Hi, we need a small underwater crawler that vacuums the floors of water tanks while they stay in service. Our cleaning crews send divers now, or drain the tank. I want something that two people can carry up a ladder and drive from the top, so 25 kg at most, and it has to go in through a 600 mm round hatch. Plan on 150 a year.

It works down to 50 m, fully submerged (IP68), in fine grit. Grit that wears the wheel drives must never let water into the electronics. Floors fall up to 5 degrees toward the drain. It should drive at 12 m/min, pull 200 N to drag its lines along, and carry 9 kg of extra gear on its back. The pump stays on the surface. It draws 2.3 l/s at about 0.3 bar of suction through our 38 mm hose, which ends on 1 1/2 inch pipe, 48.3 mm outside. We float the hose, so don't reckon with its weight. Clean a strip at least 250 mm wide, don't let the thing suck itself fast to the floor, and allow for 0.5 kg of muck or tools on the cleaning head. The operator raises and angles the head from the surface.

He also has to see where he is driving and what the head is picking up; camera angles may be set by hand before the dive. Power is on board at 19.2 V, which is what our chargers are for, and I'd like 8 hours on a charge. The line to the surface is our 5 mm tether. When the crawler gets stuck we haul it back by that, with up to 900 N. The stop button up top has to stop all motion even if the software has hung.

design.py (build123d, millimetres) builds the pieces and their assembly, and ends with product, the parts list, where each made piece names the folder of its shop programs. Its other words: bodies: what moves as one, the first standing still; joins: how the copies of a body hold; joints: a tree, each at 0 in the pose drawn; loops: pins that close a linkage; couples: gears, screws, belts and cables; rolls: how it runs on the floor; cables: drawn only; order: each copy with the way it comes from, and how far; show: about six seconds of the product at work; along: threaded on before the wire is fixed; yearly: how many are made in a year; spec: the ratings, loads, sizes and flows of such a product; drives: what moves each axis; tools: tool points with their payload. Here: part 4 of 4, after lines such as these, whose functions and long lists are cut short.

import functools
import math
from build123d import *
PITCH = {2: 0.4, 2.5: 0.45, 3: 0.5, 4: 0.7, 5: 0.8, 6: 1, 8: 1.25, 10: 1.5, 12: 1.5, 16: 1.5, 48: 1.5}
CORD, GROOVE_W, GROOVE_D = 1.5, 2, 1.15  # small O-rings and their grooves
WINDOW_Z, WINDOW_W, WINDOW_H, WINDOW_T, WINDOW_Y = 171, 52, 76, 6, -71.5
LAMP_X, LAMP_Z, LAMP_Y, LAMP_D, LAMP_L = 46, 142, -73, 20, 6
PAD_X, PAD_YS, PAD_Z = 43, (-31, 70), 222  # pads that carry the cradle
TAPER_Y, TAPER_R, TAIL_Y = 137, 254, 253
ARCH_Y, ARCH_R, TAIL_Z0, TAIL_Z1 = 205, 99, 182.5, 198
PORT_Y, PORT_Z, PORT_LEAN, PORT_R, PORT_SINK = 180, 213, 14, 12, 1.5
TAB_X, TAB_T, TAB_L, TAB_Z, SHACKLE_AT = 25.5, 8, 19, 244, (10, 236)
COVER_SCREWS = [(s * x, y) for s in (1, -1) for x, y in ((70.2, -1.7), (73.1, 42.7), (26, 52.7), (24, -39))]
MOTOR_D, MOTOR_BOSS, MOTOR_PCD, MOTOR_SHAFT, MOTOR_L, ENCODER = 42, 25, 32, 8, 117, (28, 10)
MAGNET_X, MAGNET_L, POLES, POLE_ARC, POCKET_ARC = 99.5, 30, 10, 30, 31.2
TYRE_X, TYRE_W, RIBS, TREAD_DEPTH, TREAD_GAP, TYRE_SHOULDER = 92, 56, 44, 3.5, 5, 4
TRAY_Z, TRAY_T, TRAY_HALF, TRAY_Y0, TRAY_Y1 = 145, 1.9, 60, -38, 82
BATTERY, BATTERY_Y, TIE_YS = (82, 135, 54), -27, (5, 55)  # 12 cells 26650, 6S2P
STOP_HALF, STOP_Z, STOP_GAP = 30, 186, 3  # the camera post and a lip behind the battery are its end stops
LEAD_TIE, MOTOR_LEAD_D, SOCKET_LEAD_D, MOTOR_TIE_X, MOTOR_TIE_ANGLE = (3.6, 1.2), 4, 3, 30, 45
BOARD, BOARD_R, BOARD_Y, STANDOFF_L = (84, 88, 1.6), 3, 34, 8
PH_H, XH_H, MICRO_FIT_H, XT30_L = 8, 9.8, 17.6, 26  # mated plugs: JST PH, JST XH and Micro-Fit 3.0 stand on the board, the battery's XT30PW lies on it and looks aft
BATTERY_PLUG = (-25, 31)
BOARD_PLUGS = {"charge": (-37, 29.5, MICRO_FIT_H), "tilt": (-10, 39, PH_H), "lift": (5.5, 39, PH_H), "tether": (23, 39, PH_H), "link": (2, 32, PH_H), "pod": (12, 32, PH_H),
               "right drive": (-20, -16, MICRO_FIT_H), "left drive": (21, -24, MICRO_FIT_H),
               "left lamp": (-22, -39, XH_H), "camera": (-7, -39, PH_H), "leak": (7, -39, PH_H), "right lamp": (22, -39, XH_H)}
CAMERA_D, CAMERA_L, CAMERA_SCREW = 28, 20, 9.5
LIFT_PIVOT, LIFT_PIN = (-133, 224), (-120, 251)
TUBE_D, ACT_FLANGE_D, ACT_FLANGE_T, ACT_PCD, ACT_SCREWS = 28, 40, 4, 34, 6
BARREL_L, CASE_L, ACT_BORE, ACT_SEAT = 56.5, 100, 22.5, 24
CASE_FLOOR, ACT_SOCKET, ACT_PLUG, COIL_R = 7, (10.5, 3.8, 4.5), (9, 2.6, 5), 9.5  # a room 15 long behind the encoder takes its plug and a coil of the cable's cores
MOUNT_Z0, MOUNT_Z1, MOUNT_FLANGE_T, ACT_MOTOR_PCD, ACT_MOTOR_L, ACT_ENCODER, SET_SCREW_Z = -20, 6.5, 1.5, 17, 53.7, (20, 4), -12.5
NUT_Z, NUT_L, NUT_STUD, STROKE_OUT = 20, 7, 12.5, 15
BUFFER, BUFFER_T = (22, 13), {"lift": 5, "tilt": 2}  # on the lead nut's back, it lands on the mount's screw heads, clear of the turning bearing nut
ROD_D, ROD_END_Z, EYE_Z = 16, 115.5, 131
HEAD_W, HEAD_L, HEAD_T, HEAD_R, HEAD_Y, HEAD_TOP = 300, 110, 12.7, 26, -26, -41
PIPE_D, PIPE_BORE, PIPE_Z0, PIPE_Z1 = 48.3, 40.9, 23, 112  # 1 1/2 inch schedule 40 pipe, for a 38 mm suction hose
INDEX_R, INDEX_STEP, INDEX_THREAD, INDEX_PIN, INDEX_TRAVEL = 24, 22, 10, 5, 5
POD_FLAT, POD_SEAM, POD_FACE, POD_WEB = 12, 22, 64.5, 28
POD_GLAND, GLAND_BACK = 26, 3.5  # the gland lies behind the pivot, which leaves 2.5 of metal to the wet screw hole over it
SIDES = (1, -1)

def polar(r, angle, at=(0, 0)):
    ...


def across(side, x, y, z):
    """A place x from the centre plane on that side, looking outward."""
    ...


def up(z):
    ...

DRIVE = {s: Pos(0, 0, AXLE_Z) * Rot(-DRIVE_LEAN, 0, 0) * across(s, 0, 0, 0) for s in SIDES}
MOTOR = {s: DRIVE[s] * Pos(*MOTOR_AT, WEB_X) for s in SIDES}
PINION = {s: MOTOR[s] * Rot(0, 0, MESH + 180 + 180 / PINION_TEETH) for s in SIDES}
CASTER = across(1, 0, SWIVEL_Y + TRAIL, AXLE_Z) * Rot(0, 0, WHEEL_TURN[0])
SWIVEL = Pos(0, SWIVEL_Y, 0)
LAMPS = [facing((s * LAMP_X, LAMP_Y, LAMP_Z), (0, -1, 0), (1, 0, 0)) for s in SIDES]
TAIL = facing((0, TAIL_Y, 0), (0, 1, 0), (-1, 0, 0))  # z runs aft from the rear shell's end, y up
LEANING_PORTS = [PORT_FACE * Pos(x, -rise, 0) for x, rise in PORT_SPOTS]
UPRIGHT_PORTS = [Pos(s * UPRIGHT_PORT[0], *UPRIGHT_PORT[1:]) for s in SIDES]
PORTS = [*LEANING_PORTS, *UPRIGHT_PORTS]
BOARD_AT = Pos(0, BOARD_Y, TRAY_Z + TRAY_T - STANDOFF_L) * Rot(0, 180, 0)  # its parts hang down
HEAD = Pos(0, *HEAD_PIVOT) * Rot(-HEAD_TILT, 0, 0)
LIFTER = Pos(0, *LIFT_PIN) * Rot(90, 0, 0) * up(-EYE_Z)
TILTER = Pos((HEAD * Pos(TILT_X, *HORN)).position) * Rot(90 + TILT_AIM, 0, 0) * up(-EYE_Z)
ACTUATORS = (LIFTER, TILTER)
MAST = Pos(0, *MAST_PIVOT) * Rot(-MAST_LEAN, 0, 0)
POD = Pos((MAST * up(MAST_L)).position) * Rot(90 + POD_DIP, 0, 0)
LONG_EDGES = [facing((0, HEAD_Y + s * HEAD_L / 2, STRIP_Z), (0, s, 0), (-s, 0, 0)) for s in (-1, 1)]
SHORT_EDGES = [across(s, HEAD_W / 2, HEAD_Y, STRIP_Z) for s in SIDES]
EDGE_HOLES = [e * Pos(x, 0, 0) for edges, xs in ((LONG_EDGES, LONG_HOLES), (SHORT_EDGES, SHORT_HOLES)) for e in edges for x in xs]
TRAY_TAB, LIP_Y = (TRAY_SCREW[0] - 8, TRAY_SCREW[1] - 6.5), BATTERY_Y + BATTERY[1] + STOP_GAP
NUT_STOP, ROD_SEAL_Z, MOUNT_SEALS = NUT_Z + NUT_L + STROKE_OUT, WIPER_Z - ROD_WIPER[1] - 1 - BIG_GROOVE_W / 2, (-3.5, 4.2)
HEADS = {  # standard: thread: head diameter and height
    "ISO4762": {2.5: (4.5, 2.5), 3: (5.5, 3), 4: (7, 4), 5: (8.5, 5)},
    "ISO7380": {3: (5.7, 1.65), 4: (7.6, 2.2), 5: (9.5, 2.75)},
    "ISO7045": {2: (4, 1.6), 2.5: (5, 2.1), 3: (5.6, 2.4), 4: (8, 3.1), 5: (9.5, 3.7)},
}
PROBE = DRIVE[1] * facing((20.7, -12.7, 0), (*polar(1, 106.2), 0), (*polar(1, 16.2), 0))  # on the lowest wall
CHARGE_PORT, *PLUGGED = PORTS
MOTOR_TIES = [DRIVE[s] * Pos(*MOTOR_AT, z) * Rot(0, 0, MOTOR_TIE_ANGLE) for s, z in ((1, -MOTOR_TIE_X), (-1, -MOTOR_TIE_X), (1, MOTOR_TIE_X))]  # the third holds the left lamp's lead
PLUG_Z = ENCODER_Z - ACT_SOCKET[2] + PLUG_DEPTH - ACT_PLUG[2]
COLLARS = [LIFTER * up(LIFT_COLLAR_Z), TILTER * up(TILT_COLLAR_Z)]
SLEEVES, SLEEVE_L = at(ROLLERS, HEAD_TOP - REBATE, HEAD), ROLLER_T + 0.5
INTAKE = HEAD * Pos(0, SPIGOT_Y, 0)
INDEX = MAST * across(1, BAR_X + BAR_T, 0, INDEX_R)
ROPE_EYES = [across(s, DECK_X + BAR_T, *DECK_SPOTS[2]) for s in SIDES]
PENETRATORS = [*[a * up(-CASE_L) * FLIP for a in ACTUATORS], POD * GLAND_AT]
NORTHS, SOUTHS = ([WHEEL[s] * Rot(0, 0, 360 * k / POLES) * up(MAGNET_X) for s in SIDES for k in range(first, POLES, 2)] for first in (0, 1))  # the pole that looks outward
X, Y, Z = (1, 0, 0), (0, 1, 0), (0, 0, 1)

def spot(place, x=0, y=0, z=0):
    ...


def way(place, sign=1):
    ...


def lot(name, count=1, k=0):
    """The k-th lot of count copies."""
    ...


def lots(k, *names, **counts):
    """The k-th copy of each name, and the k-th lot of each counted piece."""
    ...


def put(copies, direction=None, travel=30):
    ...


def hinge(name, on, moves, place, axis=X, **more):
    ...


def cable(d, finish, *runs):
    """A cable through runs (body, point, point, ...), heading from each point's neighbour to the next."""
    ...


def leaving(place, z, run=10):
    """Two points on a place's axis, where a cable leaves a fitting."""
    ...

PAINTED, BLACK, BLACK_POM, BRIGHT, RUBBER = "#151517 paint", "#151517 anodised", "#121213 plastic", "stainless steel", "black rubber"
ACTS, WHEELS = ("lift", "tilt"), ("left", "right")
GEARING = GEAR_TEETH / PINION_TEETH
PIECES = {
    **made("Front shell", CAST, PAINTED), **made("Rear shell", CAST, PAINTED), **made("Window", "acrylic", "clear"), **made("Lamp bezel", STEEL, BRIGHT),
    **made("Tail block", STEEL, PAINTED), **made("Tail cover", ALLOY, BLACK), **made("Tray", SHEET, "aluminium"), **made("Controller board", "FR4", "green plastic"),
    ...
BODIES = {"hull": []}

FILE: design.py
JOINS = [["Leak probe-1", "Front shell-1", "glue"], *[[c, "Tray-1", "glue"] for c in lot("Gap pad", 2)], ["Spigot-1", "Head plate-1", "glue"], ["Coupling seal-1", "Spigot-1", "press"], ["Coupling seal-1", "Hose coupling-1", "press"],
         ["Cross tube-1", "Left arm-1", "press"], ["Cross tube-1", "Right arm-1", "press"], ["Arm bush-1", "Left arm-1", "press"], ["Arm bush-2", "Right arm-1", "press"],
         ["Head bush-1", "Head bracket-1", "press"], ["Head bush-2", "Horn bracket-1", "press"], ["Tyre-3", "Caster hub-1", "press"],
         *[[c, "Tray-1", "press"] for c in lot("Standoff", 4)], *[[c, "Battery-1", "tie"] for c in lot("Battery tie", 2)], *[[c, "Tray-1", "tie"] for c in lot("Battery tie", 2)],
         ["Trunnion bush-1", "Right arm-1", "press"], ["Trunnion bush-2", "Tilt yoke-1", "press"],
         *[[c, "Rear shell-1", "press"] for c in lot("Swivel bush", 2)], *[[c, "Caster hub-1", "press"] for c in lot("Wheel bush", 2, 1)],
         *[[c, "Tray-1", "glue"] for c in lots(0, Front_pad=2, Rear_pad=2)], ["Harness tie-1", "Tray-1", "tie"], *[[c, f"Drive motor-{n}", "tie"] for c, n in zip(lot("Motor tie", 3), (1, 2, 1))]]
# Screws in metal go in with thread locker, which also keeps the water from between stainless and aluminium; the window's go in with silicone grease, as the locker cracks acrylic.
JOINS += [[c, seat, "glue"] for c, seat in zip(lots(0, Lead_nut=2, Bearing_nut=2, Hinge_bolt=4, Retainer_screw=3, Swivel_bolt=1), [
    *lots(0, Actuator_rod=2, Lead_screw=2), *2 * ["Front shell-1"], *2 * ["Pod barrel-1"], *lot("Fixed shaft", 2), "Caster axle-1", "Swivel pin-1"])]
JOINTS, COUPLES, DRIVES = [], [], []

for k, (side, s) in enumerate(zip(WHEELS, SIDES)):
    n = k + 1
    inner, outer = (lot(f"{ring.title()} magnet", POLES // 2, k) + lot(f"Reversed {ring} magnet", POLES // 2, k) for ring in ("inner", "outer"))
    BODIES[f"{side} wheel"] = [*inner, *outer, *lots(k, "Drive hub", "Tyre", "Wheel bush", "Journal bush", "Wheel wiper", "Magnet carrier", "Magnet ring", "Potting", "Drive disc", "Hollow shaft", "Magnet cage", "Gear",
                                                     Journal_screw=4, Drive_disc_screw=4, Gear_screw=4, Rotor_bearing_outer=2)]
    BODIES[f"{side} pinion"] = lots(k, "Drive motor shaft", "Pinion", "Pinion set screw", "Pinion bearing inner")
    JOINS += [[f"{a}-{n}", f"{b}-{n}", "press"] for a, b in (("Fixed shaft", "Motor plate"), ("Can", "Side cover"), ("Can sleeve", "Can"), ("Wheel bush", "Drive hub"), ("Wheel wiper", "Journal bush"), ("Tyre", "Drive hub"))]
    JOINS += [[f"{a}-{n}", f"{b}-{n}", "glue"] for a, b in (("Pinion bearing outer", "Side cover"), ("Magnet cage", "Hollow shaft"), ("Magnet ring", "Magnet carrier"), ("Potting", "Magnet carrier"))]
    JOINS += [[c, "Front shell-1", "press"] for c in lots(k, "Plate dowel", Cover_dowel=2)] + [[c, f"Hollow shaft-{n}", "press"] for c in lot("Rotor bearing outer", 2, k)]
    JOINS += [[f"{clip}-{n}", f"Fixed shaft-{n}", "snap"] for clip in ("Plate circlip", "Bearing circlip")]
    JOINS += [[c, f"Hollow shaft-{n}", "glue"] for c in inner] + [[c, f"Magnet ring-{n}", "glue"] for c in outer]
    JOINTS += [hinge(f"{side} wheel", "hull", f"{side} wheel", DRIVE[s] * up(TYRE_X + TYRE_W / 2)), hinge(f"{side} pinion", "hull", f"{side} pinion", MOTOR[s])]
    COUPLES += [{"follows": f"{side} pinion", "drive": f"{side} wheel", "ratio": -GEARING, "between": [f"Pinion-{n}", f"Gear-{n}"]}]
    DRIVES += [{"joint": f"{side} wheel", "by": lots(k, "Drive motor", "Drive motor shaft"), "rated": 9.8, "peak": 11.2, "speed": 141}]  # 238 N of pull, 12 m/min; peak at the 3.2 A limit

BODIES["caster"] = ["Caster fork-1", "Swivel pin-1", "Caster axle-1", *lots(0, "Swivel washer", "Swivel bolt", Fork_screw=2), *lots(2, "Retainer", "Retainer screw")]
BODIES["caster wheel"] = ["Caster hub-1", "Tyre-3", "Caster disc-1", *lot("Wheel bush", 2, 1), *lot("Caster disc screw", 4)]
BODIES["arch"] = lots(0, "Left arm", "Right arm", "Bridge", "Cross tube", "Lift pin", "Pin nut", "Rod end ball", "Tilt yoke", Arm_bush=2, Bridge_screw=4, Yoke_screw=2, Trunnion_bush=2)
BODIES["head"] = ["Pin nut-2", "Rod end ball-2", "Tilt sleeve-3", *lots(
    0, "Head plate", "Skirt", "Head bracket", "Horn bracket", "Spigot", "Hose coupling", "Coupling seal", "Tilt pin", Horn_washer=2, Long_strip=2, Short_strip=2,
    Strip_screw=len(EDGE_HOLES), Roller_sleeve=4, Roller_screw=4, Head_bush=2, Bracket_screw=4)]
BODIES["mast"] = lots(0, "Left bar", "Right bar", "Brace", "Index body", Brace_screw=4, Brace_nut=4)
BODIES["index pin"] = ["Index plunger-1"]
BODIES["pod"] = ["Camera-2", "Penetrator-3", *lots(0, "Pod barrel", "Pod collar", "Pod nose", "Pod glass", "Glass seal", "Pod ring", Pod_seal=2, Pod_screw=4, Pod_camera_screw=2, Ring_screw=4),
                 *lots(1, Friction_washer=2, Wave_washer=2, Hinge_washer=2, Hinge_bolt=2)]
JOINTS += [
    hinge("caster swivel", "hull", "caster", SWIVEL * up(TAIL_Z0), Z),
    hinge("caster wheel", "caster", "caster wheel", CASTER),
    hinge("lift", "hull", "arch", Pos(0, *LIFT_PIVOT), range=[-12, 28]),
    hinge("tilt", "arch", "head", HEAD, range=[-15, 15]),
    # With the mast in its foremost hole and the caster swung forward, the robot stands on a down slope of 11 degrees, and of 7 with 0.5 kg in the head
    hinge("mast", "hull", "mast", MAST, range=[-24, 2 * INDEX_STEP], after={"index pin": INDEX_TRAVEL}, holds_by=["Index plunger-1", "Index link-1"]),
    {"name": "index pin", "type": "slide", "on": "mast", "moves": "index pin", "at": spot(INDEX), "axis": X, "range": [0, INDEX_TRAVEL], "holds_by": ["Index plunger-1", "Index body-1"]},
    hinge("pod", "mast", "pod", POD, range=[-180, 180], holds_by=["Friction washer-3", "Left bar-1"]),  # it has no stop, but its cable allows half a turn each way
]
for k, place in enumerate(SLEEVES):
    BODIES[f"roller {k + 1}"] = lot("Roller", 1, k)
    JOINTS += [hinge(f"roller {k + 1}", "head", f"roller {k + 1}", place, way(place))]

for k, (act, a, carrier) in enumerate(zip(ACTS, ACTUATORS, ("hull", "arch"))):
    n, collar, buffer = k + 1, f"{act.title()} collar-1", f"{act.title()} buffer-1"
    stroke_in = NUT_Z - BUFFER_T[act] - MOUNT_Z1 - HEADS["ISO4762"][2.5][1]
    trunnions = [*lot(f"{act.title()} sleeve", 2), *lot("Trunnion washer", 2, k), *lot(f"{act.title()} trunnion screw", 2)]
    BODIES[f"{act} cylinder"] = [collar, *trunnions, *lots(k, "Actuator barrel", "Actuator case", "Motor mount", "Actuator motor", "Motor plug", "Rod bush", "Rod seal", "Rod wiper", "Penetrator", "Collar screw",
                                                           Thrust_bearing_seat=2, Flange_screw=ACT_SCREWS, Mount_seal=2, Mount_screw=4)]
    BODIES[f"{act} screw"] = lots(k, "Lead screw", "Actuator motor shaft", "Bearing nut", "Coupling set screw", Thrust_bearing_runner=2)
    BODIES[f"{act} rod"] = [buffer, *lots(k, "Lead nut", "Actuator rod", "Jam nut", "Rod end")]
    JOINS += [[collar, f"Actuator case-{n}", "clamp"], [buffer, f"Lead nut-{n}", "glue"], [f"Motor plug-{n}", f"Actuator motor-{n}", "press"], *[[c, f"Actuator barrel-{n}", "press"] for c in lots(k, "Rod bush", "Rod wiper")]]
    JOINTS += [hinge(f"{act} trunnion", carrier, f"{act} cylinder", COLLARS[k]), hinge(f"{act} screw", f"{act} cylinder", f"{act} screw", a, way(a)),
               {"name": f"{act} stroke", "type": "slide", "on": f"{act} cylinder", "moves": f"{act} rod", "at": spot(a, z=ROD_SEAL_Z), "axis": way(a), "range": [-stroke_in, STROKE_OUT]}]
    COUPLES += [{"follows": f"{act} screw", "drive": f"{act} stroke", "ratio": -360 / PITCH[6], "between": [f"Lead screw-{n}", f"Lead nut-{n}"]}]
DRIVES += [{"joint": "lift", "by": lots(0, "Actuator motor", "Actuator motor shaft"), "rated": 10.5, "peak": 14, "speed": 3},  # 390 N on a lever of 27 mm; peak at the 0.64 A limit
           {"joint": "tilt", "by": lots(1, "Actuator motor", "Actuator motor shaft"), "rated": 14, "peak": 19, "speed": 2.4}]


def drive_steps(k, s):
    out, back, n = way(DRIVE[s]), way(DRIVE[s], -1), k + 1
    magnets = [(f"{name}-{i + 1}", p) for name, places in (("Inner magnet", NORTHS), ("Reversed inner magnet", SOUTHS)) for i, p in enumerate(places) if 2 * i // POLES == k]
    return [
        {"group": f"motor unit {n}", "steps": [
            put(f"Motor plate-{n}"), put(f"Fixed shaft-{n}", out), put(f"Plate circlip-{n}", back), put(lots(k, "Drive motor", "Drive motor shaft"), back), put(lot("Motor screw", 4, k), out),
            put(f"Pinion-{n}", out), put(f"Pinion set screw-{n}", way(PINION[s] * across(1, 0, 0, 0)), 10), put(lots(k, "Pinion bearing inner", "Pinion bearing outer"), out, 10)]},
        put(lots(k, "Plate dowel", Cover_dowel=2), out, 40), put(f"@motor unit {n}", out, 165), put(lot("Plate screw", 2, k), out, 40),
        put(f"Gear guard-{n}", out, 100), put(lot("Guard screw", 2, k), out, 25),
        {"group": f"rotor {n}", "steps": [
            put(f"Hollow shaft-{n}"), put(lots(2 * k, "Rotor bearing inner", "Rotor bearing outer"), back, 15), put(lots(2 * k + 1, "Rotor bearing inner", "Rotor bearing outer"), out, 15),
            put(f"Magnet cage-{n}", out, 45), *[put(c, way(p * across(1, 0, 0, 0)), 10) for c, p in magnets], put(f"Gear-{n}", back, 20), put(lot("Gear screw", 4, k), back, 25)]},
        put(f"@rotor {n}", out, 100), put(f"Bearing circlip-{n}", out),
        {"group": f"can {n}", "steps": [put(f"Can-{n}"), put(f"Can seal-{n}", back, 15), put(f"Shaft seal-{n}", out, 10), put(f"Can sleeve-{n}", out, 50)]},
        {"group": f"cover {n}", "steps": [put(f"Side cover-{n}"), put(f"@can {n}", out, 20), put(f"Cover seal-{n}", back, 10)]},
        put(f"@cover {n}", out, 90), put(lot("Cover screw", len(COVER_SCREWS), k), out),
    ]


def wheel_steps(k, s):
    out, back, n = way(DRIVE[s]), way(DRIVE[s], -1), k + 1
    return [
        {"group": f"magnet ring {n}", "steps": [
            put(f"Magnet carrier-{n}"), put(f"Magnet ring-{n}", back, 40), *[put(lot(c, POLES // 2, k), back, 40) for c in ("Outer magnet", "Reversed outer magnet")], {"put": [f"Potting-{n}"], "in_place": "poured"}]},
        {"group": f"wheel {n}", "steps": [
            put(f"Drive hub-{n}"), put(f"Wheel bush-{n}", back, 75), put(f"@magnet ring {n}", back, 60), put(f"Journal bush-{n}", back, 15), put(lot("Journal screw", 4, k), back), put(f"Wheel wiper-{n}", back, 10),
            put(f"Tyre-{n}", out, 70), put(f"Drive disc-{n}", out), put(lot("Drive disc screw", 4, k), out)]},
        put(f"@wheel {n}", out, 80), put(f"Retainer-{n}", out), put(f"Retainer screw-{n}", out),
    ]


def actuator_steps(k):
    out, back, n, sideways = way(ACTUATORS[k]), way(ACTUATORS[k], -1), k + 1, X
    return [
        {"group": f"ram {n}", "steps": [put(f"Actuator rod-{n}"), put(f"Lead nut-{n}", back, 15), put(f"{ACTS[k].title()} buffer-1", back, 10)]},
        {"group": f"screw unit {n}", "steps": [
            put(f"Motor mount-{n}"), *[put(lots(2 * k + i, "Thrust bearing seat", "Thrust bearing runner"), side, 25) for i, side in enumerate((back, out))],
            put(f"Lead screw-{n}", back, 70), put(f"Bearing nut-{n}", out, 45),
            put(lots(k, "Actuator motor", "Actuator motor shaft"), back, 20), put(lot("Mount screw", 4, k), out, 45), put(f"Coupling set screw-{n}", sideways, 15),
            put(f"Mount seal-{2 * n - 1}", back, 80), put(f"Mount seal-{2 * n}", out, 55), put(f"@ram {n}", out, 35),
            put(f"Motor plug-{n}", back, 10)]},  # its cores reach out of the case's mouth, and coil up as the unit goes in
        {"group": f"barrel {n}", "steps": [put(f"Actuator barrel-{n}"), put(f"Rod bush-{n}", back, 50), put(f"Rod seal-{n}", out, 15), put(f"Rod wiper-{n}", out, 10)]},
        {"group": f"rod end {n}", "steps": [put(lots(k, "Rod end", "Rod end ball")), put(f"Jam nut-{n}", back, 25)]},
        {"group": f"actuator {n}", "steps": [
            put(f"Actuator case-{n}"), put(f"{ACTS[k].title()} collar-1", back, CASE_L), put(f"Collar screw-{n}", sideways), put(f"Penetrator-{n}", back, 15), put(f"@screw unit {n}", out, 90),
            put(f"@barrel {n}", out, 125), put(lot("Flange screw", ACT_SCREWS, k), out, 15), put(f"@rod end {n}", out, 25)]},
    ]


FORE, RIGHT, DOWN = (0, -1, 0), (-1, 0, 0), (0, 0, -1)
OUTWARD = (X, RIGHT)
ORDER = [
    put("Front shell-1"), put("Window seal-1", FORE), put("Window-1", FORE), put(lot("Window sleeve", 6), FORE), put(lot("Window screw", 6), FORE),
    put(lot("Lamp seal", 2), FORE), put(lot("Lamp", 2), FORE), put(lot("Lamp bezel", 2), FORE), put(lot("Bezel screw", 4), FORE),
    {"put": ["Leak probe-1"], "path": [[20 * v for v in way(PROBE)], [0, 0, 45], [0, 120, 0]]},
    *drive_steps(0, 1), *drive_steps(1, -1), {"put": lot("Motor tie", 3), "in_place": "tied"},
    {"group": "electronics", "steps": [
        put("Tray-1"), put(lot("Standoff", 4), Z, 15), put(lot("Gap pad", 2), DOWN), put("Controller board-1", DOWN), put(lot("Board screw", 4), DOWN), put("Camera-1", FORE), put(lot("Camera screw", 2), Y, 15),
        put(lot("Front pad", 2), Y, 15), put(lot("Rear pad", 2), FORE, 15), put("Battery-1", Z, 45), {"put": lot("Battery tie", 2), "in_place": "tied"}]},
    put("@electronics", Y, 180), put(lot("Tray screw", 2), Y, 40), {"put": ["Harness tie-1"], "in_place": "tied"},
    {"group": "rear", "steps": [
        put("Rear shell-1"), put("Tail block-1", Y), put(lot("Tail screw", 2), Y, 65), put("Tail cover-1", Y), {"put": lot("Tail cover screw", 2), "path": [[0, -56, 0], [0, 0, 50]]},
        put("Charge socket-1", way(CHARGE_PORT), 20), *[put(f"Socket-{k + 1}", way(p), 20) for k, p in enumerate(PLUGGED)],
        put("Swivel bush-1", DOWN, 20), put("Swivel bush-2", Z, 20), put("Main seal-1", FORE, 10)]},
    put("@rear", Y, 40), put(lot("Shell screw", 4), Y, 20), put("Relief valve-1", Z, 20),
    *wheel_steps(0, 1), *wheel_steps(1, -1),
    {"group": "caster wheel", "steps": [put("Caster hub-1"), put("Wheel bush-3", RIGHT, 40), put("Wheel bush-4", X), put("Tyre-3", X, 65), put("Caster disc-1", X), put(lot("Caster disc screw", 4), X)]},
    {"group": "caster", "steps": [
        put("Caster fork-1"), put("Swivel pin-1", Z), put("Fork screw-1", DOWN), put("Caster axle-1", X), put("Fork screw-2", RIGHT), put("@caster wheel", X, 70), put("Retainer-3", X), put("Retainer screw-3", X)]},
    put("@caster", DOWN, 45), put("Swivel washer-1", Z), put("Swivel bolt-1", Z),
    put(["Left rail-1", "Right rail-1"], Z), put(lot("Rail washer", 4), Z, 50), put(lot("Rail screw", 4), Z, 50),
    *actuator_steps(0), *actuator_steps(1),
    put("@actuator 1", Z, 50), *[put(f"{c}-{k + 1}", out, 23) for k, out in enumerate(OUTWARD) for c in ("Lift sleeve", "Trunnion washer", "Lift trunnion screw")],
    {"group": "left arm", "steps": [put("Left arm-1"), put("Arm bush-1", X, 10)]},
    {"group": "right arm", "steps": [put("Right arm-1"), put("Arm bush-2", RIGHT, 10), put("Trunnion bush-1", RIGHT, 10)]},
    {"group": "yoke", "steps": [put("Tilt yoke-1"), put("Trunnion bush-2", RIGHT, 10)]},
    {"group": "left bracket", "steps": [put("Head bracket-1"), put("Head bush-1", RIGHT)]},
    {"group": "right bracket", "steps": [put("Horn bracket-1"), put("Head bush-2", X)]},
    {"group": "coupling", "steps": [put("Hose coupling-1"), put("Coupling seal-1", way(HEAD), 75)]},
    {"group": "head", "steps": [
        put("Head plate-1"), *[put(lot(c, 4), way(HEAD)) for c in ("Roller sleeve", "Roller", "Roller screw")],
        put("Spigot-1", way(HEAD), 15), put("@coupling", way(HEAD), 55), put("Skirt-1", way(HEAD, -1), 20),
        *[put(c, way(HEAD * p), 10) for c, p in zip(lots(0, Long_strip=2, Short_strip=2), LONG_EDGES + SHORT_EDGES)],
        *[put(c, way(HEAD * p), 20) for c, p in zip((lot("Strip screw", 8), lot("Strip screw", 8, 1), lot("Strip screw", 22)[16:19], lot("Strip screw", 22)[19:]), LONG_EDGES + SHORT_EDGES)]]},
    {"group": "arch", "steps": [
        put("@left arm"), put("Cross tube-1", RIGHT, 40), put("Bridge-1", RIGHT), put(lot("Bridge screw", 2), X), put("@right arm", RIGHT, 40), put(lot("Bridge screw", 2, 1), RIGHT),
        put("@left bracket", X, 40), put("@right bracket", RIGHT, 40), put("@head", way(HEAD, -1), 25), put(lot("Bracket screw", 4), way(HEAD, -1), 45),
        put("@yoke", RIGHT), put(lot("Yoke screw", 2), X), put("@actuator 2", way(TILTER * Rot(-90, 0, 0)), 60),
        *[put(c, out, 20) for k, out in enumerate(OUTWARD) for c in (f"Tilt sleeve-{k + 1}", f"Trunnion washer-{k + 3}", f"Tilt trunnion screw-{k + 1}")],
        put("Horn washer-1", way(TILTER), 20), *[put(c, RIGHT) for c in ("Tilt sleeve-3", "Horn washer-2", "Tilt pin-1")], put("Pin nut-2", X, 12)]},
    put("@arch", FORE, 70),
    *[put(f"{c}-{k + 1}", OUTWARD[(k + inside) % 2], 30) for k in range(2) for c, inside in (("Pivot sleeve", 1), ("Pivot screw", 0), ("Pivot nut", 1))],
    put("Lift pin-1", X, 40), put("Pin nut-1", RIGHT, 12),
    *[put(f"{c}-{k + 1}", out) for k, out in enumerate(OUTWARD) for c in ("Index link", "Link screw", "Handle eye", "Handle screw")], put("Quadrant screw-1", X),
    {"group": "pod collar", "steps": [put("Pod collar-1"), put("Pod seal-1", way(POD, -1), 10), put("Pod seal-2", way(POD), 10), put("Camera-2", way(POD)), put(lot("Pod camera screw", 2), way(POD, -1))]},
    {"group": "pod", "steps": [
        put("Pod barrel-1"), put("Penetrator-3", way(PENETRATORS[2]), 15), put("@pod collar", way(POD), 15), put("Pod nose-1", way(POD), 45), put(lot("Pod screw", 4), way(POD), 60),
        put("Glass seal-1", way(POD), 10), put("Pod glass-1", way(POD), 10), put("Pod ring-1", way(POD), 10), put(lot("Ring screw", 4), way(POD), 10)]},
    *[step for k, (out, bar) in enumerate(zip(OUTWARD, ("Left bar-1", "Right bar-1"))) for step in (
        put(f"Friction washer-{k + 1}", out, 10), put(bar, out), *[put(f"{c}-{k + 1}", out) for c in ("Wave washer", "Hinge washer", "Hinge bolt")])],
    put(["Index body-1", "Index plunger-1"], X), put("Brace-1", way(MAST * Rot(90, 0, 0)), 40),
    *[step for k, out in enumerate(OUTWARD) for step in (put(lot("Brace screw", 2, k), out), put(lot("Brace nut", 2, k), OUTWARD[1 - k], 15))],
    put("@pod", way(MAST), 70), put(lot("Friction washer", 2, 1), way(MAST), 35),
    *[put(f"{c}-{k + 3}", out) for k, out in enumerate(OUTWARD) for c in ("Wave washer", "Hinge washer", "Hinge bolt")],
    *[put(lots(k, "Plug ring", "Plug boot"), way(p), 11) for k, p in enumerate(PLUGGED)], put("Socket cap-1", way(CHARGE_PORT), 11),
]


def plug_mouth(plug, beyond=0):
    x, y, height = BOARD_PLUGS[plug]
    return spot(BOARD_AT, x, y, BOARD[2] + height + beyond)


def lead(d, plug, *points):
    """A lead inside the hull, which ends in its plug on the board."""
    return cable(d, "black plastic", ("hull", *points, plug_mouth(plug, 1), plug_mouth(plug, -3)))


def socket_lead(plug, port, lane):
    """From a socket down the back of the tray's lip, where the leads are tied in two rows; lane counts across them."""
    d, x, (home, y, z) = SOCKET_LEAD_D, port.position.X, plug_mouth(plug, 3 * SOCKET_LEAD_D)
    depth = 11 + (22 + 1.5 * (port.position.Z - PORT_Z) if port in LEANING_PORTS else 8)
    tied = (lane * d / 2, LIP_Y + TRAY_T + d * (1.4 - 0.9 * (lane % 2)))
    return lead(d, plug, spot(port, z=-11), spot(port, z=-depth), ((x + 2 * tied[0]) / 3, 122, 197), (tied[0], tied[1] + 1.2, STOP_Z - 2), (*tied, WINDOW_Z), (*tied, WINDOW_Z - 20), (tied[0], tied[1] - 2, 140), ((tied[0] + home) / 2, 98, 124), (home, y + 3 * d, z))


def motor_lead(side, tie, *loop):
    """From the encoder along the motor, under its tie."""
    r = (MOTOR_D + MOTOR_LEAD_D) / 2
    return lead(MOTOR_LEAD_D, f"{side} drive", *[spot(tie, *p) for p in ((ENCODER[0] / 2, 0, -38), (r, 0, -33), (r, 0, -20), (r, 0, 0), (r, 0, 6))], *loop)


def lamp_lead(side, s, lamp, tie):
    """Over the front motor and under its tie, beside the motor's lead."""
    loop = ((20, -20, 130), (14, -12, 112), (18, -8, 90), (27, 0, 80), (32, 2, 96), (24, -4, 116))
    return lead(2, f"{side} lamp", spot(lamp, z=-LAMP_L - GROOVE_D), spot(lamp, z=-17), (s * 46, -42, 141.3), (s * 43, -30, 138.5), *[spot(tie, MOTOR_D / 2 + 0.8, 3, z) for z in (s * 6, 0)], *[(s * x, y, z) for x, y, z in loop])


def motor_cores(act, place):
    """The cable's six loose cores of 0.8, 120 long from the penetrator to the plug: 25 more than the case is deep."""
    floor, turns = CASE_FLOOR - CASE_L, 1.5
    coil = [spot(place, *polar(COIL_R, 45 * k), floor + 1.6 + 4.5 * k / (8 * turns)) for k in range(int(8 * turns) + 1)]
    return cable(2.5, "black plastic", (f"{act} cylinder", spot(place, z=floor), spot(place, 3, -5, floor + 1.5), *coil, spot(place, -3, -5, PLUG_Z - 2.6), spot(place, z=PLUG_Z - 1.5), spot(place, z=PLUG_Z)))


def into(body, place, inside):
    """A cable's last run, through a penetrator to what lies inside."""
    return body, spot(place, z=40), spot(place, z=30), spot(place, z=-inside)


# Rails, all from the 19.2 V 6 Ah battery, through the 10 A fuse F1 and the main switch Q2. The hand controller's own battery feeds two loops in the tether, ON and RUN,
# with 5 V, 17 mA against their RETURN core. Its switch turns Q2 on by ON, the link plug and the optocoupler U10; with tether or link pulled the robot is off and its sockets are dead:
#   19.2 V, 7 A: drivers U4, U5 (DRV8874, 3.2 A limit), to the drive motors by the left and right drive leads
#   12 V, 3 A, from U1: drivers U6, U7 (DRV8876, 0.64 A limit), to the tilt and lift motors by their sockets and cables; both lamps, by Q1 and their leads;
#     the hull's camera; the pod's camera, by its socket and cable, through the 0.2 A self-resetting fuse F3
#   3.3 V, 0.2 A, from U2, straight off 19.2 V: controller U3, tether transceiver U8, pitch and roll sensor U9, both drive encoders (in the drive leads), the leak probe
#     (by its lead), and, through the 0.1 A self-resetting fuse F4, the lift and tilt encoders (in their cables)
# U3 reads all four bridges' currents. On the operator's command it draws lift and tilt in until the current shows the buffer, and counts their ranges from there.
# The hand controller's stop button opens RUN, and the optocoupler U11 puts all four bridges to sleep without U3, which reads that line; U3 stops them on a leak, a fault or a silent tether.
# U3 ramps the wheels, holds them to 4 N m together in reverse (the caster lifts at 8, under water at 6), and cuts them when the pitch sensor shows the tail rising.
# A loop needs 3.7 mA to work, so water in a plug (2 kOhm or more, 2 mA at most) can neither start the robot nor hold off a stop.
# The charge socket's 5 A reach the battery through the 8 A fuse F2 and the 8 A diode D2, which keeps its contacts dead.
# The drive, lamp and leak leads hang in loops between the motors, inside their ties, and are plugged while the tray stands 85 out. The sockets' leads are plugged and then tied
# to the tray's lip, 20 behind the main joint, while the rear shell stands 60 back; the 50 mm that they then fold into its room aren't drawn
CABLES = [
    cable(4, "black plastic", ("hull", (33, BATTERY_Y + BATTERY[1], 170), (33, 117, 168), (34, 122, 158), (34, 116, 143), (27, 104, 135.5),
                               *[spot(BOARD_AT, BATTERY_PLUG[0], BATTERY_PLUG[1] + y, BOARD[2] + 2.6) for y in (XT30_L, XT30_L / 3)])),

    motor_lead("left", MOTOR_TIES[0], (-12, -17, 124), (-6, -10, 106), (-4, -4, 86), (-9, 9, 75), (-19, 18, 85), (-21, 12, 104)),
    motor_lead("right", MOTOR_TIES[1], (13, 39, 107), (8, 28, 97), (9, 21, 82), (19, 15, 77), (23, 15, 92), (20, 18, 107)),
    *[lamp_lead(*run) for run in zip(WHEELS, SIDES, LAMPS, (MOTOR_TIES[2], MOTOR_TIES[0]))],
    lead(2, "camera", (0, -46, WINDOW_Z - CAMERA_D / 2), (0, -45, 149), (0, -36, 142.3), (0, -22, 138), (2, -14, 126), (6, -8, 121)),
    lead(2, "leak", spot(PROBE, z=3), spot(PROBE, z=13), (1, 24, 94), (-2, 18, 108), (-3, 6, 100), (-6, -3, 112)),
    *[socket_lead(*run) for run in zip(("charge", "tilt", "link", "link", "tether", "lift", "pod"), PORTS, (3, 2, 0, -2, -3, 1, -1))],
    *[motor_cores(*run) for run in zip(ACTS, ACTUATORS)],
    cable(6, RUBBER, ("hull", *leaving(UPRIGHT_PORTS[0], 64), (22, 173, 319), (16, 240, 304), (10, 296, 299), (4, 337, 323), (0, 322, 352), (-2, 283, 363), (-2, 229, 350), (0, 197, 319), (0, 179, 276)),
          into("lift cylinder", PENETRATORS[0], CASE_FLOOR)),
    cable(6, RUBBER, ("hull", *leaving(LEANING_PORTS[1], 64, 5), (16, 270, 266), (5, 264, 301), (-15, 226, 326), (-35, 171, 332), (-48, 121, 325), (-56, 80, 308), (-70, 49, 283), (-86, 24, 262), (-97, -8, 266)),
          ("arch", (-101, -48, 281)), into("tilt cylinder", PENETRATORS[1], CASE_FLOOR)),
    cable(6, RUBBER, ("hull", *leaving(UPRIGHT_PORTS[1], 64), (-24, 124, 330), (-24, 100, 344), (-20, 60, 326), (-14, 10, 308), (-8, -22, 296), (6, -22, 282), (12, 27, 300)), ("mast", (8, 72, 339), (5, 95, 370)),
          into("pod", PENETRATORS[2], POD_GLAND - 14)),
    cable(3, "black plastic", ("pod", spot(PENETRATORS[2], z=14 - POD_GLAND), spot(POD, y=-3, z=5), spot(POD, z=20), spot(POD, z=POD_WEB))),
    cable(6, RUBBER, ("hull", *leaving(LEANING_PORTS[3], 64), (-18, 292, 259), (-18, 330, 278), (-14, 365, 284), (-8, 382, 265), (0, 347, 245), (2, 283, 247), *leaving(LEANING_PORTS[2], 64)[::-1])),  # link
    cable(5, RUBBER, ("hull", *leaving(LEANING_PORTS[4], 64, 5), (-41, 278, 240), (-25, 313, 236), (-5, 355, 217), (0, 425, 187), (0, 567, 142), (0, 744, 97))),  # tether, to the reel
    cable(2, "black plastic", ("hull", (-27, 309, 236), (-36, 288, 235), (-41, 272, 235), *[(-x, TAIL_Y + SHACKLE_AT[0], SHACKLE_AT[1]) for x in (TAB_X + TAB_T, TAB_X)], (-18, 272, 235), (-20, 290, 235), (-24, 311, 236))),
    cable(5, RUBBER, ("hull", *[spot(ROPE_EYES[0], y=y, z=1.5) for y in (37, 45)], (52, 82, 298), (0, 91, 315), (-52, 82, 298), *[spot(ROPE_EYES[1], y=y, z=1.5) for y in (45, 37)])),
]

product = {
    "name": "Submersible utility crawler with vacuum head and camera mast",
    "yearly": 150,
    "pieces": PIECES,
    "bodies": BODIES,
    "joins": JOINS,
    "joints": JOINTS,
    "loops": [{"between": ["lift rod", "arch"], "at": spot(LIFTER, z=EYE_Z), "axis": X}, {"between": ["tilt rod", "head"], "at": spot(TILTER, z=EYE_Z), "axis": X}],
    "couples": COUPLES,
    "drives": DRIVES,
    "rolls": {"along": FORE, "wheels": [["left wheel", "Tyre-1"], ["right wheel", "Tyre-2"], ["caster wheel", "Tyre-3"]]},
    "tools": [{"on": "Front shell-1", "at": [0, 20, PAD_Z], "payload_kg": 9}, {"on": "Head plate-1", "at": spot(INTAKE, z=HEAD_TOP), "payload_kg": 0.5}],
    "cables": CABLES,
    "order": ORDER,
    "show": [{"light": True, "move": {"index pin": INDEX_TRAVEL}, "seconds": 0.3}, {"move": {"lift": 21.8, "tilt": 12.2, "mast": INDEX_STEP, "pod": -10}, "seconds": 2}, {"move": {"index pin": 0}, "seconds": 0.3},
             {"move": {"roll": 400}, "seconds": 2.2}, {"move": {"lift": -8, "tilt": 0}, "seconds": 1.5}],
    "spec": {"grams": 22000, "volts": 19.2, "run_hours": 8, "ip": 68,
             "loads": [{"on": "Tail block-1", "newtons": 900, "way": Y, "at": spot(TAIL, TAB_X + TAB_T / 2, *SHACKLE_AT[::-1])}],  # the tether's working pull
             "flows": [{"of": "water", "bar": 0.3, "in": spot(INTAKE, z=HEAD_TOP - HEAD_T + 8), "out": spot(INTAKE, z=PIPE_Z1 - 2), "bore": 38}]},
}
